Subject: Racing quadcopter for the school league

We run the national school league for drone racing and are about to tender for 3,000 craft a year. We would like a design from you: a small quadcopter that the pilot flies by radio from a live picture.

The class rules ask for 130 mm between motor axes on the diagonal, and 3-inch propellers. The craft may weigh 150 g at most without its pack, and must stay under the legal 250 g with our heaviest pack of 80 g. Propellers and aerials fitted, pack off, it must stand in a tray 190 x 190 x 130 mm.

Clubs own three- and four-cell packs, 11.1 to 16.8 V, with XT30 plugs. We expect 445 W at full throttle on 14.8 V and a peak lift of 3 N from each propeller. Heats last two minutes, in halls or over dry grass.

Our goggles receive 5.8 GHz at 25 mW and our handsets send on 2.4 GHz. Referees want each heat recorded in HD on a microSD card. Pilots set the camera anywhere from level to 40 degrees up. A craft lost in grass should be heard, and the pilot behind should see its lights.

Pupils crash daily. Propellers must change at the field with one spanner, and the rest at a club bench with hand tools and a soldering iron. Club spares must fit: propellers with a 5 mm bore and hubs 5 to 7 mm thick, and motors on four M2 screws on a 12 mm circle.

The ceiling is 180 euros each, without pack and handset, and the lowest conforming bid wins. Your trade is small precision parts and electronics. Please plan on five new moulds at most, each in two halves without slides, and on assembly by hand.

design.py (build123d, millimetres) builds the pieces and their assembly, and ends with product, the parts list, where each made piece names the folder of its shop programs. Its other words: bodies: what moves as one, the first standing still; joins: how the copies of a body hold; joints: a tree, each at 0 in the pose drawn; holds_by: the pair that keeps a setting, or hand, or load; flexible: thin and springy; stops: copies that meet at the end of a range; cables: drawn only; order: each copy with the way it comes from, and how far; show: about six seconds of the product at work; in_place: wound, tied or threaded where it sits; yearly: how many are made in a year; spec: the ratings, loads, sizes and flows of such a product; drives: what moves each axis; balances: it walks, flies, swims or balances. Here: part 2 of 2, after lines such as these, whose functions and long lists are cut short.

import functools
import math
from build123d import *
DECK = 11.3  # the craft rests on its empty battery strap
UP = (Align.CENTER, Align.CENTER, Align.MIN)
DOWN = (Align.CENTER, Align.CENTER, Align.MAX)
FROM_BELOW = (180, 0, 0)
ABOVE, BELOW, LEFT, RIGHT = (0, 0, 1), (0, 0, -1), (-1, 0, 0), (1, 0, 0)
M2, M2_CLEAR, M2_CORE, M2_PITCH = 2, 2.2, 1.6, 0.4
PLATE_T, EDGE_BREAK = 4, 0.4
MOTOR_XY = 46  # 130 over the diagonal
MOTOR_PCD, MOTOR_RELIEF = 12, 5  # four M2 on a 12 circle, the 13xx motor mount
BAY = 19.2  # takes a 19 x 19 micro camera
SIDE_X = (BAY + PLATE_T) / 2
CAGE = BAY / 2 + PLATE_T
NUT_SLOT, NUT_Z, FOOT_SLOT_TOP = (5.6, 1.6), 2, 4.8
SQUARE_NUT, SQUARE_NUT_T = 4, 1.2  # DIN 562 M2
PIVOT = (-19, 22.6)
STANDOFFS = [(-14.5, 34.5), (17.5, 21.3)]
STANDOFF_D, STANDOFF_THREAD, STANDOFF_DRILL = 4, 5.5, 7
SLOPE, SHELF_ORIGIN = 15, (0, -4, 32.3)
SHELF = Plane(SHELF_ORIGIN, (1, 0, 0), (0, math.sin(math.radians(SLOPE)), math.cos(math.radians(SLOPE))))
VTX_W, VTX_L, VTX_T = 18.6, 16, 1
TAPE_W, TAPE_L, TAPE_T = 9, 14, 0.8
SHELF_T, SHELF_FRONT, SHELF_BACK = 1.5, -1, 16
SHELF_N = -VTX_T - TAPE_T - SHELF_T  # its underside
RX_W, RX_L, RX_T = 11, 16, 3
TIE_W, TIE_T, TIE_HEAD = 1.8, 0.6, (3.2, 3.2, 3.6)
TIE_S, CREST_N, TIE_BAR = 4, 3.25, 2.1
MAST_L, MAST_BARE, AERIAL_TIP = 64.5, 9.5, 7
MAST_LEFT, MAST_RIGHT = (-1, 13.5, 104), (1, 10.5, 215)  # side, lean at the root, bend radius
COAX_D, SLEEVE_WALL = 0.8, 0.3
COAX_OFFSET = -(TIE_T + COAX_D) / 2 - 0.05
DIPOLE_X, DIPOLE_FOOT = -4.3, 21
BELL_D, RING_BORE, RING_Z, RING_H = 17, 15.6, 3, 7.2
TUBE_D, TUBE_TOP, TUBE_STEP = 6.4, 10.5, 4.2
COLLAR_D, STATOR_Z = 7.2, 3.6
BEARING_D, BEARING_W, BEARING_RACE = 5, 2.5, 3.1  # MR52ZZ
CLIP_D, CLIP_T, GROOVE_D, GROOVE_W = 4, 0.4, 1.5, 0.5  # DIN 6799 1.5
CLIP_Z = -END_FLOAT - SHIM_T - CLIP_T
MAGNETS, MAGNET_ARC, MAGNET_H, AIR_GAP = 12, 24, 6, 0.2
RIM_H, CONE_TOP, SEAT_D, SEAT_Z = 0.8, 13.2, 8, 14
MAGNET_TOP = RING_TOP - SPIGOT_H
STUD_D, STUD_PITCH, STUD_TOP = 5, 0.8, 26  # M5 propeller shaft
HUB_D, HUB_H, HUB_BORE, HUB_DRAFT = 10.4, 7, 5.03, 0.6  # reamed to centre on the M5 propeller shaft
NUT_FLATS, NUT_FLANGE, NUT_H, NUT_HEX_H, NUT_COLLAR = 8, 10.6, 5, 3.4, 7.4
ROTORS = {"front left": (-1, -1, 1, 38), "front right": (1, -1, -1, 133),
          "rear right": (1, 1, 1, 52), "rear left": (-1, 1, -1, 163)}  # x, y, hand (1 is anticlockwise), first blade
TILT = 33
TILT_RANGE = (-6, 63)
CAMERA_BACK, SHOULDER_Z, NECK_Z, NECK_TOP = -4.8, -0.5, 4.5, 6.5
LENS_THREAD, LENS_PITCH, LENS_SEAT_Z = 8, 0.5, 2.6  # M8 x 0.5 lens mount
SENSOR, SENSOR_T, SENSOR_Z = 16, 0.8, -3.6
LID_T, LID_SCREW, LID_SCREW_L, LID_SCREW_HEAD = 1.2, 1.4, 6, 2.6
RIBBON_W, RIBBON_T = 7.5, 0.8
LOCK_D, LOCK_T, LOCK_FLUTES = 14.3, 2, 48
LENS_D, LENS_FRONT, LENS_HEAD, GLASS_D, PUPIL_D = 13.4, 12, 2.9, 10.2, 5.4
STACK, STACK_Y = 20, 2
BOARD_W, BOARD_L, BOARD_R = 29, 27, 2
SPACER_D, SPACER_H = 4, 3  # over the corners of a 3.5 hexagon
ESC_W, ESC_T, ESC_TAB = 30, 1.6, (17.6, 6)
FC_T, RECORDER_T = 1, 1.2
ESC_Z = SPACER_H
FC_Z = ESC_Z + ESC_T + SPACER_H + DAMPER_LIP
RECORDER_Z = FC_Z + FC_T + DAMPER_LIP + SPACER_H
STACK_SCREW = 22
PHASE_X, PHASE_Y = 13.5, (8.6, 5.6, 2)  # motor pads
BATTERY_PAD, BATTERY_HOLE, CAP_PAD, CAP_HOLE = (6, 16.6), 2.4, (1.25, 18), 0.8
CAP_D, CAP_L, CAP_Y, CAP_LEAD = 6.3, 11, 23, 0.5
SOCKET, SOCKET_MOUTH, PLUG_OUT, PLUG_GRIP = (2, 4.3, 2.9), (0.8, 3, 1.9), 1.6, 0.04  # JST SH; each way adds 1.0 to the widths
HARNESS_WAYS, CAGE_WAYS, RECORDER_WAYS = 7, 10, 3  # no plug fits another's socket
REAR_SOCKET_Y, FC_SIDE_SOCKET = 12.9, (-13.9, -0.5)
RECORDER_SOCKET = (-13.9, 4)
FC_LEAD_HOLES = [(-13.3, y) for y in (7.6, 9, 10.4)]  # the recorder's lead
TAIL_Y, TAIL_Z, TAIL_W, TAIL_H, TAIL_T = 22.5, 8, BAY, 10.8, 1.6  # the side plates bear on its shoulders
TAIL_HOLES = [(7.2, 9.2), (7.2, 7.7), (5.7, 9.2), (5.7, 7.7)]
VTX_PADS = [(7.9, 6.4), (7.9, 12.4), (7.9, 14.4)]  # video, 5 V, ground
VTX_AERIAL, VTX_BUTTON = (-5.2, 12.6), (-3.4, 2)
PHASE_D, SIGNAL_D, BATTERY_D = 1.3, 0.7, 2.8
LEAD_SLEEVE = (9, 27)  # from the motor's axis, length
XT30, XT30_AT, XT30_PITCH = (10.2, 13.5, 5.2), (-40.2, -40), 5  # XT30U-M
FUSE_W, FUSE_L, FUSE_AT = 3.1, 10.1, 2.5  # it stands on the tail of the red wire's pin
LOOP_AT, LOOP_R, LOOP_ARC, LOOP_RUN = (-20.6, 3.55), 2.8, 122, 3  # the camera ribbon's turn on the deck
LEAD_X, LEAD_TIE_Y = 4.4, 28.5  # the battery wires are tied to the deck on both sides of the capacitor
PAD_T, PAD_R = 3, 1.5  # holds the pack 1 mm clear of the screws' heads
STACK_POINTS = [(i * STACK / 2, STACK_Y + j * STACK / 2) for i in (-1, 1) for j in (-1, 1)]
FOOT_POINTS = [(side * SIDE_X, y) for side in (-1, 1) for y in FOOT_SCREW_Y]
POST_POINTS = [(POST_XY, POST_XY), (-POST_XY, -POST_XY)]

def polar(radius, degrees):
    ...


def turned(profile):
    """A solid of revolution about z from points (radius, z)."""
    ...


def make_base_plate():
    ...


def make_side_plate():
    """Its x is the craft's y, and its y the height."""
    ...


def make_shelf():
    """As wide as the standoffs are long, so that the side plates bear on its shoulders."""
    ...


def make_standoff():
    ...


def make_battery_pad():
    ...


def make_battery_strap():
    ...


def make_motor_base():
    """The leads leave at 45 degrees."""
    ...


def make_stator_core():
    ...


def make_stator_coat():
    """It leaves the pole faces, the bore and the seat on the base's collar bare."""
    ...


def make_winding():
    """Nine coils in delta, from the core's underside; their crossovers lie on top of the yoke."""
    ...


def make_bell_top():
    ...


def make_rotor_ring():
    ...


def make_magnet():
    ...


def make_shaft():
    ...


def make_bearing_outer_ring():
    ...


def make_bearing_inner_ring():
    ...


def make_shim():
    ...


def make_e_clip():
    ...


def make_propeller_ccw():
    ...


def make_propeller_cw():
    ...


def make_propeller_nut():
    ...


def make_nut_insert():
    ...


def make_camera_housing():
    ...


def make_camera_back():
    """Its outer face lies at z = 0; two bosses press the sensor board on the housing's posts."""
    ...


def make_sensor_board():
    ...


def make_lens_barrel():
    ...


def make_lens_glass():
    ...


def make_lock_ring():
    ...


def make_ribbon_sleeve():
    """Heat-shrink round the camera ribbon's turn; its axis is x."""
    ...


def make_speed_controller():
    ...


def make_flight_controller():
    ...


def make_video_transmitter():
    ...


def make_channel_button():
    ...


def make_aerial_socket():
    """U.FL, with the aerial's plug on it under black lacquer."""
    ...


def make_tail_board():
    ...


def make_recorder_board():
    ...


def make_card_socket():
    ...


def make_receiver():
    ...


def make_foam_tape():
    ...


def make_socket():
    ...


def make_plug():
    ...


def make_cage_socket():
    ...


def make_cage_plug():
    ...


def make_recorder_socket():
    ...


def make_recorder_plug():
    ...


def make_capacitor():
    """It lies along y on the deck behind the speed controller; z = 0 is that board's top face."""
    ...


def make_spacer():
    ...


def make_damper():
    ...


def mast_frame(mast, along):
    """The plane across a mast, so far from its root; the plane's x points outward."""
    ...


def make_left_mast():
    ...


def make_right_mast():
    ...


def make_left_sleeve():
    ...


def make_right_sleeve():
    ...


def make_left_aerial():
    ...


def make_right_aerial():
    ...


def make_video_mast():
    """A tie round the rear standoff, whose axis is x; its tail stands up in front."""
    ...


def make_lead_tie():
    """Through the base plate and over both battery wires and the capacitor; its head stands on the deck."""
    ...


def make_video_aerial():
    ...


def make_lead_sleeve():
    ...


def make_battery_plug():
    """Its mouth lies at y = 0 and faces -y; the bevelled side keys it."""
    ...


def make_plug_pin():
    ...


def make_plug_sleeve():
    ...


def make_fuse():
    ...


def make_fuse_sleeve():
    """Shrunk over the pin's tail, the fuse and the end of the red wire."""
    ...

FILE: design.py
# ---------------------------------------------------------------- screws and nuts

def screw(length, head_d=3.8, head_h=2, key=1.5, round_off=0.2):
    with BuildPart() as part:
        Cylinder(head_d / 2, head_h, align=UP)
        fillet(part.edges().group_by(Axis.Z)[-1], round_off)
        Cylinder(M2 / 2, length, align=DOWN)
        chamfer(part.edges().group_by(Axis.Z)[0], 0.24)
        with BuildSketch(Plane.XY.offset(head_h)):
            RegularPolygon(key / 2, 6, major_radius=False)
        extrude(amount=-0.55 * head_h, mode=Mode.SUBTRACT)
    return part.part


def make_motor_screw():
    return screw(6)


def make_cage_screw():
    return screw(8)


def make_stack_screw():
    return screw(STACK_SCREW)


def make_button_screw():
    return screw(8, 3.5, 1.2, 1.3, 0.9)


def make_lid_screw():
    sink = (LID_SCREW_HEAD - LID_SCREW) / 2
    with BuildPart() as part:
        add(turned([(0, 0), (LID_SCREW_HEAD / 2, 0), (LID_SCREW / 2, -sink), (LID_SCREW / 2, 0.5 - LID_SCREW_L), (0.4, -LID_SCREW_L), (0, -LID_SCREW_L)]))
        with PolarLocations(0, 2, 0, 180):
            Box(1.4, 0.35, 0.5, align=DOWN, mode=Mode.SUBTRACT)
    return part.part


def make_stack_nut():
    with BuildPart() as nut:
        with BuildSketch():
            RegularPolygon(2, 6, major_radius=False)
            Circle(M2 / 2, mode=Mode.SUBTRACT)
        extrude(amount=1.6)
    return nut.part


def make_square_nut():
    with BuildPart() as nut:
        Box(SQUARE_NUT, SQUARE_NUT, SQUARE_NUT_T, align=UP)
        Hole(M2 / 2)
    return nut.part


# ---------------------------------------------------------------- places

def at(x=0, y=0, z=0, turn=(0, 0, 0)):
    return Location((x, y, DECK + z), turn)


STATOR_PLACES = [at(x * MOTOR_XY, y * MOTOR_XY, 0, (0, 0, math.degrees(math.atan2(-y, -x)) - 45)) for x, y, _, _ in ROTORS.values()]
ROTOR_PLACES = [at(x * MOTOR_XY, y * MOTOR_XY, 0, (0, 0, blade)) for x, y, _, blade in ROTORS.values()]
HANDS = [hand for _, _, hand, _ in ROTORS.values()]
SHELF_PLACE = at() * SHELF.location
CAMERA_PLACE = at(0, *PIVOT, (90 - TILT, 0, 0))
TAIL_PLACE = at(0, TAIL_Y - TAIL_T, TAIL_Z) * Plane((0, 0, 0), (-1, 0, 0), (0, 1, 0)).location
VIDEO_MAST_PLACE = at(DIPOLE_X, *STANDOFFS[1], (-SLOPE, 0, 0))
DIPOLE_PLACE = VIDEO_MAST_PLACE * Pos(0, -STANDOFF_D / 2 - TIE_T, DIPOLE_FOOT)
PLUG_PLACE = at(*XT30_AT, XT30[2] / 2 - DECK)
SOCKET_PLACES = [at(0, STACK_Y + REAR_SOCKET_Y, z) for z in (ESC_Z + ESC_T, FC_Z + FC_T)]
CAGE_SOCKET_PLACE = at(FC_SIDE_SOCKET[0], STACK_Y + FC_SIDE_SOCKET[1], FC_Z + FC_T, (0, 0, 90))
RECORDER_SOCKET_PLACE = at(RECORDER_SOCKET[0], STACK_Y + RECORDER_SOCKET[1], RECORDER_Z + RECORDER_T, (0, 0, 90))
BEARING_HEIGHTS = (0, TUBE_TOP - BEARING_W)
SPACER_HEIGHTS = (0, ESC_Z + ESC_T, RECORDER_Z - SPACER_H)


def spot(place, x=0, y=0, z=0):
    return (place * Pos(x, y, z)).position


def across(side, y, z):
    """A screw's place on the outer face of a side plate."""
    return at(side * CAGE, y, z, (0, side * 90, 0))


if __name__ == "__main__":
    side_plate, standoff, square_nut = make_side_plate(), make_standoff(), make_square_nut()
    motor_screw, cage_screw, stack_screw, button_screw, lid_screw = make_motor_screw(), make_cage_screw(), make_stack_screw(), make_button_screw(), make_lid_screw()
    motor_base, stator_core, stator_coat, winding = make_motor_base(), make_stator_core(), make_stator_coat(), make_winding()
    outer_ring, inner_ring, shim, e_clip = make_bearing_outer_ring(), make_bearing_inner_ring(), make_shim(), make_e_clip()
    bell_top, rotor_ring, magnet, shaft = make_bell_top(), make_rotor_ring(), make_magnet(), make_shaft()
    prop_nut, nut_insert, lead_sleeve = make_propeller_nut(), make_nut_insert(), make_lead_sleeve()
    spacer, damper, stack_nut, socket, plug, tape = make_spacer(), make_damper(), make_stack_nut(), make_socket(), make_plug(), make_foam_tape()
    plug_pin = make_plug_pin()
    assembly = Compound(children=[
        at() * make_base_plate(),  # Base plate-1
        at(0, STACK_Y, -PLATE_T - PAD_T) * make_battery_pad(),  # Battery pad-1
        at(0, STACK_Y) * make_battery_strap(),  # Battery strap-1
        *[at(side * SIDE_X) * Plane.YZ.location * side_plate for side in (-1, 1)],  # Side plate
        *[at(x, y, NUT_Z) * square_nut for x, y in FOOT_POINTS],  # Square nut
        *[at(x, y, -PLATE_T, FROM_BELOW) * cage_screw for x, y in FOOT_POINTS],  # Foot screw
        *[at(-BAY / 2, y, z, (0, 90, 0)) * standoff for y, z in STANDOFFS],  # Standoff
        *[across(side, *STANDOFFS[0]) * cage_screw for side in (-1, 1)],  # Front screw
        *[across(side, *STANDOFFS[1]) * button_screw for side in (-1, 1)],  # Rear screw
        SHELF_PLACE * Pos(0, 0, SHELF_N) * make_shelf(),  # Shelf-1

        *[place * motor_base for place in STATOR_PLACES],  # Motor base
        *[place * Pos(0, 0, STATOR_Z) * stator_core for place in STATOR_PLACES],  # Stator core
        *[place * Pos(0, 0, STATOR_Z) * stator_coat for place in STATOR_PLACES],  # Stator coat
        *[place * Pos(0, 0, STATOR_Z) * winding for place in STATOR_PLACES],  # Winding
        *[place * Pos(0, 0, z) * outer_ring for place in STATOR_PLACES for z in BEARING_HEIGHTS],  # Bearing outer ring
        *[place * Pos(0, 0, z) * inner_ring for place in ROTOR_PLACES for z in BEARING_HEIGHTS],  # Bearing inner ring
        *[place * Pos(*polar(MOTOR_PCD / 2, 90 * k), -PLATE_T) * Rot(*FROM_BELOW) * motor_screw for place in STATOR_PLACES for k in range(4)],  # Motor screw
        *[place * Rot(0, 0, 45) * Pos(LEAD_SLEEVE[0], 0, 0) * lead_sleeve for place in STATOR_PLACES],  # Lead sleeve
        *[place * bell_top for place in ROTOR_PLACES],  # Bell top
        *[place * Pos(0, 0, RING_Z) * rotor_ring for place in ROTOR_PLACES],  # Rotor ring
        *[place * Location((0, 0, MAGNET_TOP - MAGNET_H), (0, 0, 360 / MAGNETS * k)) * magnet for place in ROTOR_PLACES for k in range(MAGNETS)],  # Magnet
        *[place * shaft for place in ROTOR_PLACES],  # Shaft
        *[place * Pos(0, 0, z) * shim for place in ROTOR_PLACES for z in (CLIP_Z + CLIP_T, TUBE_TOP)],  # Shim
        *[place * Pos(0, 0, CLIP_Z) * e_clip for place in ROTOR_PLACES],  # E clip
        *[place * Pos(0, 0, SEAT_Z) * make_propeller_ccw() for place, hand in zip(ROTOR_PLACES, HANDS) if hand > 0],  # Propeller CCW
        *[place * Pos(0, 0, SEAT_Z) * make_propeller_cw() for place, hand in zip(ROTOR_PLACES, HANDS) if hand < 0],  # Propeller CW
        *[place * Pos(0, 0, SEAT_Z + HUB_H) * prop_nut for place in ROTOR_PLACES],  # Propeller nut
        *[place * Pos(0, 0, SEAT_Z + HUB_H + NUT_HEX_H) * nut_insert for place in ROTOR_PLACES],  # Nut insert

        CAMERA_PLACE * make_camera_housing(),  # Camera housing-1
        CAMERA_PLACE * Pos(0, 0, CAMERA_BACK - LID_T) * make_camera_back(),  # Camera back-1
        CAMERA_PLACE * Pos(0, 0, SENSOR_Z) * make_sensor_board(),  # Sensor board-1
        *[CAMERA_PLACE * Location((x, y, CAMERA_BACK - LID_T), FROM_BELOW) * lid_screw for x, y in POST_POINTS],  # Lid screw
        CAMERA_PLACE * make_lens_barrel(),  # Lens barrel-1
        CAMERA_PLACE * make_lens_glass(),  # Lens glass-1
        CAMERA_PLACE * Pos(0, 0, NECK_TOP) * make_lock_ring(),  # Lock ring-1
        *[across(side, *PIVOT) * cage_screw for side in (-1, 1)],  # Pivot screw
        at(0, *LOOP_AT) * make_ribbon_sleeve(),  # Ribbon sleeve-1

        *[at(x, y, -PLATE_T, FROM_BELOW) * stack_screw for x, y in STACK_POINTS],  # Stack screw
        *[at(x, y, z) * spacer for z in SPACER_HEIGHTS for x, y in STACK_POINTS],  # Spacer
        *[at(x, y, FC_Z) * damper for x, y in STACK_POINTS],  # Damper
        *[at(x, y, RECORDER_Z + RECORDER_T) * stack_nut for x, y in STACK_POINTS],  # Stack nut
        at(0, STACK_Y, ESC_Z) * make_speed_controller(),  # Speed controller-1
        at(0, CAP_Y, ESC_Z + ESC_T) * make_capacitor(),  # Capacitor-1
        at(0, LEAD_TIE_Y) * make_lead_tie(),  # Lead tie-1
        at(0, STACK_Y, FC_Z) * make_flight_controller(),  # Flight controller-1
        *[place * socket for place in SOCKET_PLACES],  # Socket
        *[place * plug for place in SOCKET_PLACES],  # Harness plug
        CAGE_SOCKET_PLACE * make_cage_socket(),  # Cage socket-1
        CAGE_SOCKET_PLACE * make_cage_plug(),  # Cage plug-1
        at(0, STACK_Y, RECORDER_Z) * make_recorder_board(),  # Recorder board-1
        at(6.5, STACK_Y, RECORDER_Z + RECORDER_T) * make_card_socket(),  # Card socket-1
        RECORDER_SOCKET_PLACE * make_recorder_socket(),  # Recorder socket-1
        RECORDER_SOCKET_PLACE * make_recorder_plug(),  # Recorder plug-1
        SHELF_PLACE * Pos(0, 0, -VTX_T) * make_video_transmitter(),  # Video transmitter-1
        SHELF_PLACE * Pos(*VTX_BUTTON) * make_channel_button(),  # Channel button-1
        SHELF_PLACE * Pos(*VTX_AERIAL) * make_aerial_socket(),  # Aerial socket-1
        *[SHELF_PLACE * Pos(0, VTX_L / 2, n) * tape for n in (SHELF_N + SHELF_T, SHELF_N - TAPE_T)],  # Foam tape
        SHELF_PLACE * Pos(0, RX_L / 2 - 0.5, SHELF_N - TAPE_T - RX_T) * make_receiver(),  # Receiver-1
        TAIL_PLACE * make_tail_board(),  # Tail board-1

        SHELF_PLACE * Pos(0, TIE_S) * make_left_mast(),  # Left mast tie-1
        SHELF_PLACE * Pos(0, TIE_S) * make_right_mast(),  # Right mast tie-1
        SHELF_PLACE * Pos(0, TIE_S) * make_left_sleeve(),  # Left aerial sleeve-1
        SHELF_PLACE * Pos(0, TIE_S) * make_right_sleeve(),  # Right aerial sleeve-1
        SHELF_PLACE * Pos(0, TIE_S) * make_left_aerial(),  # Left aerial-1
        SHELF_PLACE * Pos(0, TIE_S) * make_right_aerial(),  # Right aerial-1
        VIDEO_MAST_PLACE * make_video_mast(),  # Video mast tie-1
        DIPOLE_PLACE * make_video_aerial(),  # Video aerial-1
        PLUG_PLACE * make_battery_plug(),  # Battery plug-1
        *[PLUG_PLACE * Location((side * XT30_PITCH / 2, 0, 0), (-90, 0, 0)) * plug_pin for side in (-1, 1)],  # Plug pin
        PLUG_PLACE * Location((-XT30_PITCH / 2, XT30[1], 0), (-90, 0, 0)) * make_plug_sleeve(),  # Plug sleeve-1
        PLUG_PLACE * Location((XT30_PITCH / 2, XT30[1] + FUSE_AT, 0), (-90, 0, 0)) * make_fuse(),  # Fuse-1
        PLUG_PLACE * Location((XT30_PITCH / 2, XT30[1], 0), (-90, 0, 0)) * make_fuse_sleeve(),  # Fuse sleeve-1
    ])


# ---------------------------------------------------------------- wiring

def wire(d, finish, points, first=None, last=None, on_camera=0):
    """A cable through points; its first points may ride on the camera."""
    through = []
    for k, point in enumerate(points):
        before, after = points[max(k - 1, 0)], points[min(k + 1, len(points) - 1)]
        way = sum((step.normalized() for step in (point - before, after - point) if step.length), Vector())
        way = Vector(first) if first and k == 0 else Vector(last) if last and k == len(points) - 1 else way
        through.append(["camera" if k < on_camera else "frame", [round(v, 2) for v in point], [round(v, 3) for v in way.normalized()]])
    return {"d": d, "finish": finish, "through": through}


def deck(*points):
    return [Vector(x, y, DECK + z) for x, y, z in points]


def shelf(*points):
    return [spot(SHELF_PLACE, *point) for point in points]


def phase_wires():
    rise = {-1: [[(18.4, -16.4, 2.2), (15.2, -11.6, 5.2), (14.4, -9, 5.4)], [(17.2, -17, 2.6), (14.4, -12.2, 6.1), (13.7, -6.5, 6.5)], [(16.2, -17.4, 1.9), (14.2, -13.2, 4.9), (12.7, -8.5, 5.4), (12.2, -3.5, 5.3)]],
            1: [[(18.4, 16.4, 1.1), (16.8, 13.6, 3.2), (15.4, 11.8, 5.3)], [(17.4, 17.2, 1.2), (15.9, 14.3, 4.4), (14.2, 11.4, 6.3), (13.7, 9.6, 6.3)], [(17, 18.6, 1.6), (14.7, 15.6, 4.9), (12.9, 12.5, 5.3), (12.2, 7.5, 5.3)]]}
    for place, (sx, sy, _, _) in zip(STATOR_PLACES, ROTORS.values()):
        arm, low = place * Rot(0, 0, 45), PHASE_D / 2 + SLEEVE_WALL
        for k, over in enumerate(rise[sy]):
            lane = sx * sy * (1 - k) * (PHASE_D + 0.05)
            points = [spot(arm, 5.2, lane * 0.8, 2.3), spot(arm, 7.6, lane, low + 0.15)] + [spot(arm, q, lane, low) for q in (LEAD_SLEEVE[0], sum(LEAD_SLEEVE) - 2, sum(LEAD_SLEEVE))]
            points += deck(*[(sx * x, y, z) for x, y, z in over + [(PHASE_X, STACK_Y + sy * PHASE_Y[k], ESC_Z + ESC_T + 0.3)]])
            yield wire(PHASE_D, "black rubber", points)


def battery_wires():
    x, y = BATTERY_PAD[0], STACK_Y + BATTERY_PAD[1]
    low = BATTERY_D / 2
    tied = [(x, y, 5.2), (x - 0.3, 21.6, 6.1), (LEAD_X + 0.1, 26.2, low + 0.6), (LEAD_X, LEAD_TIE_Y, low), (LEAD_X, 34, low + 0.1)]
    red = deck(*tied, (0.5, 41, -0.5), (-8, 40, -5.8), (-16, 31, -7), (-24.4, 24.8, -7), (-34.4, 16.9, -7), (-40.3, 4, -7), (-39.5, -3.5, -7.2))
    black = deck(*[(-x, y, z) for x, y, z in tied], (-5.5, 37.2, -2.5), (-9, 32.5, -8.6), (-16, 26.4, -9.9), (-26, 22, -9.9), (-35.5, 10.5, -9.9), (-41.6, -3.3, -9.9), (-42.8, -12, -9.4))
    fused = FUSE_AT + FUSE_L  # the red wire ends on the fuse
    for finish, points, side, ends in (("#d8281e plastic", red, 1, (fused + 3, fused)), ("black rubber", black, -1, (7.5, 2.5))):
        yield wire(BATTERY_D, finish, points + [spot(PLUG_PLACE, side * XT30_PITCH / 2, XT30[1] + y) for y in ends])


def ribbon():
    for k in range(8):
        x = (k - 3.5) * (RIBBON_W - RIBBON_T) / 7
        head = [spot(CAMERA_PLACE, x, y, z) for y, z in ((-4.5, -4.1), (-6.6, -4.3), (-8.2, -5.3), (-10, -5.5))]
        turn = [(x, LOOP_AT[0] - polar(LOOP_R, a)[1], LOOP_AT[1] - polar(LOOP_R, a)[0]) for a in (LOOP_ARC, LOOP_ARC * 2 / 3, LOOP_ARC / 3, 0)]
        rest = [(x, -16, 1.6), (x, -12.7, 6), (x, -12.2, 11.2), (x, -11.3, 13.4), (x, STACK_Y - BOARD_L / 2 + 2.5, RECORDER_Z - 0.5)]
        yield wire(RIBBON_T, "light grey plastic", head + deck(*turn, *rest), last=(0, 1, 0), on_camera=len(head))


def stack_wires():
    """The harness between speed controller and flight controller, and the recorder's lead."""
    esc, fc = SOCKET_PLACES
    mid, top = SOCKET[2] / 2, FC_Z + FC_T
    half = (top - ESC_Z - ESC_T) / 2
    for k, colour in enumerate(("red", "black", "white", "white", "white", "white", "yellow")):
        x = k - (HARNESS_WAYS - 1) / 2
        yield wire(SIGNAL_D, f"{colour} plastic", [spot(esc, x, PLUG_OUT, mid), spot(esc, x, PLUG_OUT + half, mid + half), spot(fc, x, PLUG_OUT, mid)], (0, 1, 0), (0, -1, 0))
    for k, (colour, (x, y)) in enumerate(zip(("yellow", "black", "red"), FC_LEAD_HOLES)):
        start = spot(RECORDER_SOCKET_PLACE, k - (RECORDER_WAYS - 1) / 2, PLUG_OUT, mid)
        down = deck((-17.7, start.Y + 1.2, 15.2), (-15.6, STACK_Y + y - 0.7, 12.9), (x, STACK_Y + y, top))
        yield wire(SIGNAL_D, f"{colour} plastic", [start] + down, LEFT, BELOW)


def cage_wires():
    """All that the cage carries is wired on the bench to one plug, through the left side plate's window."""
    def way(k, colour, inside, last):
        start = spot(CAGE_SOCKET_PLACE, k - (CAGE_WAYS - 1) / 2, PLUG_OUT, SOCKET[2] / 2)
        outside = deck((-17.9, start.Y - 0.9, 14), (-17.5, start.Y - 2.4, 18.6), (-CAGE - 0.6, start.Y - 2.8, 22), (-BAY / 2 - 1, start.Y - 2.8, 22.4))
        return wire(SIGNAL_D, f"{colour} plastic", [start] + outside + inside, LEFT, last)

    for k, colour in enumerate(("yellow", "black", "red")):  # receiver
        yield way(k, colour, shelf((-RX_W / 2, 0.5 + k, SHELF_N - TAPE_T - RX_T * 0.7)), RIGHT)
    for k, (colour, (x, s)) in enumerate(zip(("yellow", "red", "black"), VTX_PADS)):  # transmitter
        under = deck((-4, k - 1.6, 20.8), (5 - k, 4 + k, 19.2), (8.3 - k, 10.4, 20))
        over = shelf((8.3 - k, 18.4, -3.6), (8.3 - k, 17.2, 0.6), *[[(7.6, 13.4, 2.4), (7.7, 9.4, 1.9)], [(7.2, 14.9, 1.6)], []][k], (x, s, 0.3))
        yield way(3 + k, colour, under + over, None)
    for k, (colour, hole) in enumerate(zip(("dark grey", "yellow", "black", "red"), TAIL_HOLES[::-1])):  # tail board
        end = spot(TAIL_PLACE, *hole)
        lift = 0.9 * (k % 2)
        yield way(6 + k, colour, deck((end.X - 0.8, 3 + k, 20.8 + lift / 2), (end.X, 9.5, 18.7 + lift), (end.X, 15.5, 16.8 + lift)) + [end], (0, 1, 0))


def aerial_leads():
    n = SHELF_N - TAPE_T - 1
    for mast, x, lane in ((MAST_LEFT, -1.5, -2.2), (MAST_RIGHT, 0.3, 1)):
        frame = SHELF_PLACE * Pos(0, TIE_S) * mast_frame(mast, MAST_BARE).location
        free, mouth = spot(SHELF_PLACE, lane, 17, 1), spot(frame, COAX_OFFSET)
        yield wire(COAX_D, "black rubber", shelf((x, RX_L - 0.5, n), (x, 18.4, -2.5)) + [free + (mouth - free) * part for part in (0, 0.2, 0.9, 1)])
    x, s = VTX_AERIAL
    yield wire(1.1, "black rubber", shelf((x, s + 2, 1.3), (x, 16, 1.6), (x - 0.2, 18.8, 5.5)) + [spot(DIPOLE_PLACE, 0, -0.6)])


# ---------------------------------------------------------------- product

def copies(name, count, motor=0):
    """The names of one motor's copies of a piece, or of the first ones."""
    return [f"{name}-{motor * count + k + 1}" for k in range(count)]


def thread(male, d, pitch, start, end):
    return {"male": male, "d": d, "pitch": pitch, "from": list(start), "to": list(end)}


def put(names, way, travel):
    return {"put": names if isinstance(names, list) else [names], "from": [round(v, 4) for v in way], "travel": travel}


SHELF_UP, LENS_WAY = SHELF.z_dir, Plane(CAMERA_PLACE).z_dir
PROPELLERS = [f"Propeller {'CCW' if hand > 0 else 'CW'}-{m // 2 + 1}" for m, hand in enumerate(HANDS)]
ROTOR_PIECES = {"Bell top": 1, "Rotor ring": 1, "Magnet": MAGNETS, "Shaft": 1, "Shim": 2, "E clip": 1, "Bearing inner ring": 2, "Propeller nut": 1, "Nut insert": 1}
CAMERA_COPIES = ["Camera housing-1", "Camera back-1", "Sensor board-1", "Lens barrel-1", "Lens glass-1", "Lock ring-1", *copies("Lid screw", 2), *copies("Pivot screw", 2)]
ORANGE, CARBON = "#f0702a anodised aluminium", "#2b2c2e plastic"
CARBON_SHEET = "carbon-epoxy laminate, 3K twill"
LAMINATE = "phenolic laminate"
STATOR_CORE = "stator core 1306, nine teeth, interlocked 0.2 silicon steel, epoxy coated"
TRANSMITTER = "5.8 GHz video transmitter module, 48 channels, 25 to 200 mW, U.FL, 5 V 1.75 W"
SPLIT_CAMERA = "split HD camera module, 1080p60, 5 V 3 W: sensor board and recorder"
LENS, BEARING, LOCK_NUT, XT30_PLUG = "M8 camera lens 2.1 mm", "ball bearing MR52ZZ, 2 x 5 x 2.5", "flanged nylon-insert lock nut M5, low", "XT30U-M battery plug, 15 A, 30 A peak"
TIE = {"bought": "cable tie 1.8 x 100, nylon", "material": "PA6", "finish": "black plastic", "grams": 0.15, "flexible": True}
SHRINK = {"material": "polyolefin", "finish": "black rubber", "flexible": True}
AERIAL = {"bought": "2.4 GHz coaxial aerial 0.81, stripped 31", "material": "copper", "finish": "silver", "grams": 0.2, "flexible": True}


def motor_joins(m):
    base, bell, ring, axle, core, coat = (f"{name}-{m + 1}" for name in ("Motor base", "Bell top", "Rotor ring", "Shaft", "Stator core", "Stator coat"))
    return [[core, base, "glue"], [f"Winding-{m + 1}", coat, "glue"],
            *[[outer, base, "press"] for outer in copies("Bearing outer ring", 2, m)], *[[inner, axle, "press"] for inner in copies("Bearing inner ring", 2, m)],
            [ring, bell, "glue"], *[[pole, ring, "glue"] for pole in copies("Magnet", MAGNETS, m)], [axle, bell, "press"], [f"E clip-{m + 1}", axle, "snap"]]


def motor_steps(m):
    n = m + 1
    outer, inner, shims = copies("Bearing outer ring", 2, m), copies("Bearing inner ring", 2, m), copies("Shim", 2, m)
    # The magnets go between the bell's teeth, north and south in turn. The stator is wound on its own; its leads go down through the vent over the lead way.
    bell = [{"put": [f"Bell top-{n}"]}, put(f"Rotor ring-{n}", BELOW, 5), put(copies("Magnet", MAGNETS, m), BELOW, 10), put(f"Shaft-{n}", BELOW, 16), put(shims[1], BELOW, 14)]
    stator = [{"put": [f"Stator core-{n}", f"Stator coat-{n}"]}, {"put": [f"Winding-{n}"], "in_place": "wound"}]
    motor = [{"put": [f"Motor base-{n}"]}, put([outer[0], inner[0]], BELOW, 5), put([outer[1], inner[1]], ABOVE, 5), put(f"@stator {n}", ABOVE, 9),
             put(f"@bell {n}", ABOVE, 15), put(shims[0], BELOW, 3), put(f"E clip-{n}", -Plane(ROTOR_PLACES[m]).x_dir, 12)]
    return [{"group": f"bell {n}", "steps": bell}, {"group": f"stator {n}", "steps": stator}, {"group": f"motor {n}", "steps": motor},
            put(f"@motor {n}", ABOVE, 10), put(copies("Motor screw", 4, m), BELOW, 8)]


product = {
    "name": "130 mm FPV racing quadcopter",
    "yearly": 3000,
    "balances": True,
    "pieces": {
        "Base plate": {"folder": "base_plate", "material": LAMINATE, "finish": CARBON},
        "Side plate": {"folder": "side_plate", "material": LAMINATE, "finish": CARBON},
        "Shelf": {"folder": "shelf", "material": LAMINATE, "finish": CARBON},
        "Standoff": {"folder": "standoff", "material": "aluminium 6061-T6", "finish": "#c8201e anodised aluminium",
                     "threads": [thread(False, M2, M2_PITCH, (0, 0, 0), (0, 0, STANDOFF_THREAD)), thread(False, M2, M2_PITCH, (0, 0, BAY), (0, 0, BAY - STANDOFF_THREAD))]},
        "Battery pad": {"folder": "battery_pad", "material": "rubber NR", "finish": "black rubber"},
        "Motor base": {"folder": "motor_base", "material": "aluminium 6061-T6", "finish": ORANGE},
        "Bell top": {"folder": "bell_top", "material": "aluminium 6061-T6", "finish": ORANGE},
        "Rotor ring": {"folder": "rotor_ring", "material": "mild steel S235", "finish": "blackened steel"},
        "Shaft": {"folder": "shaft", "material": "stainless steel 420", "finish": "stainless steel"},
        "Propeller CCW": {"folder": "propeller_ccw", "material": "PC", "finish": "clear"},
        "Propeller CW": {"folder": "propeller_cw", "material": "PC", "finish": "clear"},
        "Camera housing": {"folder": "camera_housing", "material": "ABS", "finish": "#ff7420 plastic",
                           "threads": [thread(False, LENS_THREAD, LENS_PITCH, (0, 0, NECK_TOP), (0, 0, LENS_SEAT_Z))]},
        "Camera back": {"folder": "camera_back", "material": "ABS", "finish": "black plastic"},
        "Speed controller": {"folder": "speed_controller", "material": "FR4", "finish": "black plastic"},
        "Flight controller": {"folder": "flight_controller", "material": "FR4", "finish": "black plastic"},
        "Tail board": {"folder": "tail_board", "material": "FR4", "finish": "black plastic"},
        "Stator core": {"bought": STATOR_CORE, "material": "steel", "finish": "dark grey steel", "grams": 2.5},
        "Stator coat": {"bought": STATOR_CORE, "material": "epoxy", "finish": "#1c2a78 plastic", "grams": 0.09},
        "Winding": {"bought": "enamelled copper wire 0.26, class 200, three-phase brushless motor winding 1306, 3750 KV, 14 A", "material": "copper", "finish": "copper", "grams": 1},
        "Magnet": {"bought": "neodymium arc magnet N52H, 3.2 x 1.1 x 6", "material": "neodymium", "finish": "nickel", "grams": 0.15},
        "Bearing outer ring": {"bought": BEARING, "material": "steel", "finish": "steel", "grams": 0.13},
        "Bearing inner ring": {"bought": BEARING, "material": "steel", "finish": "steel", "grams": 0.07},
        "Shim": {"bought": "shim washer 2 x 3 x 0.3, brass", "material": "brass", "finish": "brass", "grams": 0.01},
        "E clip": {"bought": "DIN6799 1.5"},
        "Propeller nut": {"bought": LOCK_NUT, "material": "steel", "finish": "zinc steel", "grams": 1.3, "threads": [thread(False, STUD_D, STUD_PITCH, (0, 0, 0), (0, 0, NUT_HEX_H))]},
        "Nut insert": {"bought": LOCK_NUT, "material": "PA6", "finish": "#e6dcc8 plastic", "grams": 0.02},
        "Motor screw": {"bought": "ISO4762 M2x6", "finish": "blackened steel"},
        "Foot screw": {"bought": "ISO4762 M2x8", "finish": "blackened steel"},
        "Front screw": {"bought": "ISO4762 M2x8", "finish": "blackened steel"},
        "Pivot screw": {"bought": "ISO4762 M2x8", "finish": "blackened steel"},
        "Stack screw": {"bought": f"fully threaded socket head screw M2 x {STACK_SCREW}", "material": "steel", "finish": "blackened steel", "grams": 0.55,
                        "threads": [thread(True, M2, M2_PITCH, (0, 0, 0), (0, 0, -STACK_SCREW))]},
        "Rear screw": {"bought": "button head socket screw M2 x 8", "material": "steel", "finish": "blackened steel", "grams": 0.25, "threads": [thread(True, M2, M2_PITCH, (0, 0, 0), (0, 0, -8))]},
        "Lid screw": {"bought": "countersunk thread-forming screw 1.4 x 6", "material": "steel", "finish": "blackened steel", "grams": 0.1,
                      "threads": [thread(True, LID_SCREW, -0.5, (0, 0, -0.6), (0, 0, -LID_SCREW_L))]},
        "Stack nut": {"bought": "ISO4032 M2"},
        "Square nut": {"bought": "square nut DIN 562 M2", "material": "steel", "finish": "blackened steel", "grams": 0.12, "threads": [thread(False, M2, M2_PITCH, (0, 0, 0), (0, 0, SQUARE_NUT_T))]},
        "Spacer": {"bought": "threaded hexagon spacer M2 x 3, 3.5 across flats, nylon", "material": "PA6", "finish": "black plastic", "grams": 0.03,
                   "threads": [thread(False, M2, M2_PITCH, (0, 0, 0), (0, 0, SPACER_H))]},
        "Damper": {"bought": "silicone damping grommet M2, 4.4 x 4.5", "material": "silicone", "finish": "blue plastic", "grams": 0.05},
        "Sensor board": {"bought": SPLIT_CAMERA, "material": "FR4", "finish": "dark green plastic", "grams": 1},
        "Recorder board": {"bought": SPLIT_CAMERA, "material": "FR4", "finish": "#1c2434 plastic", "grams": 5},
        "Card socket": {"bought": SPLIT_CAMERA, "material": "stainless steel", "finish": "stainless steel", "grams": 0.5},
        "Recorder socket": {"bought": SPLIT_CAMERA, "material": "PA6", "finish": "#ece6d4 plastic", "grams": 0.07},
        "Video transmitter": {"bought": TRANSMITTER, "material": "FR4", "finish": "#33363a plastic", "grams": 1.2},
        "Channel button": {"bought": TRANSMITTER, "material": "stainless steel", "finish": "stainless steel", "grams": 0.03},
        "Aerial socket": {"bought": TRANSMITTER, "material": "brass", "finish": "black plastic", "grams": 0.04},
        "Lens barrel": {"bought": LENS, "material": "aluminium", "finish": "black plastic", "grams": 2.2,
                        "threads": [thread(True, LENS_THREAD, LENS_PITCH, (0, 0, 1.5), (0, 0, LENS_FRONT - LENS_HEAD))]},
        "Lens glass": {"bought": LENS, "material": "glass", "finish": "#161a26 plastic", "grams": 0.2},
        "Lock ring": {"bought": "knurled lens lock ring M8 x 0.5", "material": "aluminium", "finish": "black plastic", "grams": 0.6,
                      "threads": [thread(False, LENS_THREAD, LENS_PITCH, (0, 0, 0), (0, 0, LOCK_T))]},
        "Receiver": {"bought": "2.4 GHz diversity radio receiver, SBUS, 5 V 0.15 W", "material": "FR4", "finish": "black plastic", "grams": 1.5},
        "Foam tape": {"bought": "double-sided acrylic foam tape 9 x 14 x 0.8", "material": "foam", "finish": "dark grey plastic", "grams": 0.07},
        "Capacitor": {"bought": "low-ESR electrolytic capacitor 220 uF 25 V, 6.3 x 11", "material": "aluminium", "finish": "#1a2a5a plastic", "grams": 0.6},
        "Socket": {"bought": "JST SH socket SM07B-SRSS-TB, 1 A", "material": "PA6", "finish": "#ece6d4 plastic", "grams": 0.13},
        "Harness plug": {"bought": "JST SH plug SHR-07V-S, 1 A", "material": "PA6", "finish": "white plastic", "grams": 0.09},
        "Cage socket": {"bought": "JST SH socket SM10B-SRSS-TB, 1 A", "material": "PA6", "finish": "#ece6d4 plastic", "grams": 0.18},
        "Cage plug": {"bought": "JST SH plug SHR-10V-S, 1 A", "material": "PA6", "finish": "white plastic", "grams": 0.12},
        "Recorder plug": {"bought": "JST SH plug SHR-03V-S, 1 A", "material": "PA6", "finish": "white plastic", "grams": 0.04},
        "Battery plug": {"bought": XT30_PLUG, "material": "PA6", "finish": "#e8a820 plastic", "grams": 0.5},
        "Plug pin": {"bought": XT30_PLUG, "material": "brass", "finish": "gold", "grams": 0.3},
        "Plug sleeve": {"bought": "heat-shrink tube 4.8 x 7", "grams": 0.04, **SHRINK},
        "Fuse": {"bought": "surface-mount fuse 30 A, 60 V DC, 10.1 x 3.1 x 3.1", "material": "brass", "finish": "silver", "grams": 0.4},
        "Fuse sleeve": {"bought": "adhesive-lined heat-shrink tube 4.8 x 15", "grams": 0.05, **SHRINK},
        "Lead sleeve": {"bought": "heat-shrink tube 4.8 x 27", "grams": 0.1, **SHRINK},

        "Ribbon sleeve": {"bought": "heat-shrink tube 6.4 x 9", "grams": 0.06, **SHRINK},
        "Left aerial sleeve": {"bought": "heat-shrink tube 2.4 x 55", "grams": 0.2, **SHRINK},
        "Right aerial sleeve": {"bought": "heat-shrink tube 2.4 x 55", "grams": 0.2, **SHRINK},
        "Left mast tie": TIE, "Right mast tie": TIE, "Video mast tie": TIE, "Lead tie": TIE, "Left aerial": AERIAL, "Right aerial": AERIAL,
        "Video aerial": {"bought": "5.8 GHz sleeve dipole aerial with U.FL lead", "material": "brass", "finish": "black rubber", "grams": 0.9},
        "Battery strap": {"bought": "hook-and-loop battery strap 10 x 180", "material": "fabric", "finish": "black fabric", "grams": 1.5, "flexible": True},
    },
    "bodies": {"frame": [], "camera": CAMERA_COPIES,
               **{f"{name} rotor": [PROPELLERS[m], *[c for piece, count in ROTOR_PIECES.items() for c in copies(piece, count, m)]] for m, name in enumerate(ROTORS)}},
    "joins": [
        *[join for m in range(4) for join in motor_joins(m)],
        ["Battery strap-1", "Base plate-1", "tie"],  # it runs through two slots and closes on itself by hook and loop
        ["Battery pad-1", "Base plate-1", "glue"], ["Card socket-1", "Recorder board-1", "solder"],
        ["Capacitor-1", "Speed controller-1", "solder"], ["Socket-1", "Speed controller-1", "solder"],
        ["Socket-2", "Flight controller-1", "solder"], ["Cage socket-1", "Flight controller-1", "solder"], ["Recorder socket-1", "Recorder board-1", "solder"],
        ["Channel button-1", "Video transmitter-1", "solder"], ["Aerial socket-1", "Video transmitter-1", "solder"],
        *[[f"Harness plug-{k}", f"Socket-{k}", "press"] for k in (1, 2)], ["Cage plug-1", "Cage socket-1", "press"], ["Recorder plug-1", "Recorder socket-1", "press"],
        # Shelf and tail board sit dry between the side plates; epoxy keeps the square nuts in their slots when the cage is off
        *[[nut, f"Side plate-{k + 1}", "glue"] for k in range(2) for nut in copies("Square nut", 2, k)],
        ["Foam tape-1", "Shelf-1", "glue"], ["Video transmitter-1", "Foam tape-1", "glue"], ["Foam tape-2", "Shelf-1", "glue"], ["Receiver-1", "Foam tape-2", "glue"],
        ["Left mast tie-1", "Side plate-1", "tie"], ["Right mast tie-1", "Side plate-2", "tie"], ["Video mast tie-1", "Standoff-2", "tie"], ["Lead tie-1", "Base plate-1", "tie"],
        *[[f"{side} aerial sleeve-1", f"{side} {inner}-1", "crimp"] for side in ("Left", "Right") for inner in ("mast tie", "aerial")],
        ["Video aerial-1", "Video mast tie-1", "crimp"], ["Plug sleeve-1", "Plug pin-1", "crimp"],
        ["Fuse-1", "Plug pin-2", "solder"], ["Fuse sleeve-1", "Plug pin-2", "crimp"],
    ],
    "joints": [
        *[{"name": name, "type": "hinge", "on": "frame", "moves": f"{name} rotor", "at": list(place.position), "axis": [0, 0, hand]} for name, place, hand in zip(ROTORS, ROTOR_PLACES, HANDS)],
        {"name": "camera tilt", "type": "hinge", "on": "frame", "moves": "camera", "at": list(CAMERA_PLACE.position), "axis": [-1, 0, 0],
         "range": [angle - TILT for angle in TILT_RANGE], "holds_by": ["Pivot screw-1", "Side plate-1"]},
    ],
    "stops": [{"joint": "camera tilt", "at": TILT_RANGE[0] - TILT, "between": ["Camera back-1", "Standoff-1"]},
              {"joint": "camera tilt", "at": TILT_RANGE[1] - TILT, "between": ["Lock ring-1", "Standoff-1"]}],
    # 3750 KV is 2.55 mN m an ampere. At full throttle 10.6 A and 29,000 rpm take 10.3 V: 7.7 of back-EMF and 2.6 in winding, bridge and commutation.
    # The flight controller scales the throttles by the pack's voltage to give that (70% of 14.8 V), and 12.5 V for 14 A only to the motors that turn the craft.
    "drives": [{"joint": name, "by": [f"Winding-{m + 1}", f"Magnet-{m * MAGNETS + 1}"], "rated": 0.027, "peak": 0.036, "speed": 29000 * 6} for m, name in enumerate(ROTORS)],
    # VBAT, 11.1 to 16.8 V from the pack through the XT30 plug, a 30 A fuse and two 16 AWG wires to the speed controller and its capacitor: 3 A in a hover, 30 A at full throttle.
    #   A shunt in the return measures it; the flight controller holds it to the plug's ratings, 30 A in a burst and 15 A on average.
    #   Each motor: three half bridges of the speed controller, three 24 AWG wires along its arm; back-EMF is sensed on the same wires.
    #   Flight controller: VBAT (0.5 A), ground, four DShot throttle lines and the shunt's signal in the seven-wire harness.
    # 5 V, 2 A from the flight controller's converter: recorder and camera 0.65 A, with their video line, on a three-wire lead; the ribbon joins the sensor to the recorder.
    #   Through the ten-way cage plug: transmitter 0.35 A with its video line on three wires; tail board 0.2 A with LED data and buzzer line on four.
    # 4.5 V through a diode from the converter or from USB, 0.18 A: the flight controller's regulator, and the receiver (0.03 A, with SBUS) on the cage plug's other three wires.
    # 3.3 V from a regulator of its own on speed controller (0.04 A) and flight controller (0.15 A), for the processors, the display and the inertial sensor.
    # The fuse opens on a short in the battery wires; the display warns of a low pack.
    # There is no stop button: disarming or loss of signal cuts all four throttles, and pulling the plug isolates the craft.
    "cables": [*phase_wires(), *battery_wires(), *ribbon(), *stack_wires(), *cage_wires(), *aerial_leads()],
    "order": [
        {"put": ["Base plate-1"]}, put("Battery pad-1", BELOW, 3), {"put": ["Battery strap-1"], "in_place": "threaded"},
        *[step for m in range(4) for step in motor_steps(m)],
        put(copies("Lead sleeve", 4), ABOVE, 30),  # slid over the motor's wires before they are soldered
        put(copies("Stack screw", 4), BELOW, 24), put(copies("Spacer", 4, 0), ABOVE, 20),
        {"group": "speed controller", "steps": [{"put": ["Speed controller-1"]}, put("Socket-1", ABOVE, 4), put("Harness plug-1", (0, 1, 0), 3.5), put("Capacitor-1", ABOVE, 6)]},
        put("@speed controller", ABOVE, 20), put(copies("Spacer", 4, 1), ABOVE, 15),
        {"group": "battery plug", "steps": [{"put": ["Battery plug-1", "Plug pin-1", "Plug pin-2"]}, put(["Plug sleeve-1", "Fuse-1"], (0, 1, 0), 4),
                                            {"put": ["Fuse sleeve-1"], "in_place": "threaded"}]},
        put("@battery plug", BELOW, 6), {"put": ["Lead tie-1"], "in_place": "tied"},
        # The recorder's lead is soldered to the flight controller on the bench
        {"group": "flight controller", "steps": [{"put": ["Flight controller-1"]}, put(["Socket-2", "Cage socket-1"], ABOVE, 4), put(copies("Damper", 4), ABOVE, 5)]},
        put("@flight controller", ABOVE, 14), put("Harness plug-2", (0, 1, 0), 4), put(copies("Spacer", 4, 2), ABOVE, 8),
        # The ribbon is latched at both ends on the bench; the camera then lies on the nose, ahead of the cage, until the cage is down
        {"group": "camera", "steps": [{"put": ["Camera housing-1"]}, put("Sensor board-1", -LENS_WAY, 5), put("Camera back-1", -LENS_WAY, 4), put(copies("Lid screw", 2), -LENS_WAY, 7),
                                      put("Lock ring-1", LENS_WAY, 3), put(["Lens barrel-1", "Lens glass-1"], LENS_WAY, 8)]},
        put("Ribbon sleeve-1", ABOVE, 8),  # slid over the ribbon before it is plugged in
        put(["Recorder board-1", "Card socket-1", "Recorder socket-1"], ABOVE, 6), put(copies("Stack nut", 4), ABOVE, 4), put("Recorder plug-1", LEFT, 4),
        {"group": "shelf", "steps": [{"put": ["Shelf-1"]}, put("Foam tape-1", SHELF_UP, 2), put(["Video transmitter-1", "Channel button-1", "Aerial socket-1"], SHELF_UP, 3),
                                     put("Foam tape-2", -SHELF_UP, 2), put("Receiver-1", -SHELF_UP, 3)]},
        {"group": "cage", "steps": [{"put": ["Side plate-1"]}, put(copies("Standoff", 2), RIGHT, 3), put(["Front screw-1", "Rear screw-1"], LEFT, 9), put("@shelf", RIGHT, 5), put("Tail board-1", RIGHT, 5),
                                    put("Side plate-2", RIGHT, 5), put(["Front screw-2", "Rear screw-2"], RIGHT, 9),
                                    put(copies("Square nut", 2, 0), LEFT, 5), put(copies("Square nut", 2, 1), RIGHT, 5)]},
        # For service the cage lifts off once its plug, the two pivot screws and the four foot screws are out
        put("@cage", ABOVE, 30), put(copies("Foot screw", 4), BELOW, 10), put("Cage plug-1", LEFT, 4),
        {"put": ["@camera"], "path": [[round(3 * v, 2) for v in LENS_WAY], [0, -14, 0]]}, put("Pivot screw-1", LEFT, 9), put("Pivot screw-2", RIGHT, 9),
        {"put": ["Left mast tie-1", "Right mast tie-1", "Video mast tie-1"], "in_place": "tied"},
        {"put": ["Left aerial sleeve-1", "Right aerial sleeve-1"], "in_place": "threaded"}, {"put": ["Left aerial-1", "Right aerial-1"], "in_place": "threaded"},
        put("Video aerial-1", SHELF_UP, 15),
        put(PROPELLERS, ABOVE, 13), *[put([f"Propeller nut-{k}", f"Nut insert-{k}"], ABOVE, 6) for k in (1, 2, 3, 4)],
    ],
    "show": [{"move": {"camera tilt": -TILT}, "seconds": 1}, {"move": {"camera tilt": 7}, "seconds": 1},
             {"move": {name: 720 for name in ROTORS}, "seconds": 1.5}, {"light": True, "seconds": 0.3},
             {"move": {**{name: 4320 for name in ROTORS}, "camera tilt": 0}, "seconds": 2.5, "steady": True}],
    "spec": {"grams": 133, "volts": 14.8, "watts": 445,
             "loads": [{"on": prop, "newtons": 3, "way": [0, 0, 1], "at": list(spot(place, z=SEAT_Z + HUB_H / 2))} for prop, place in zip(PROPELLERS, ROTOR_PLACES)]},
}
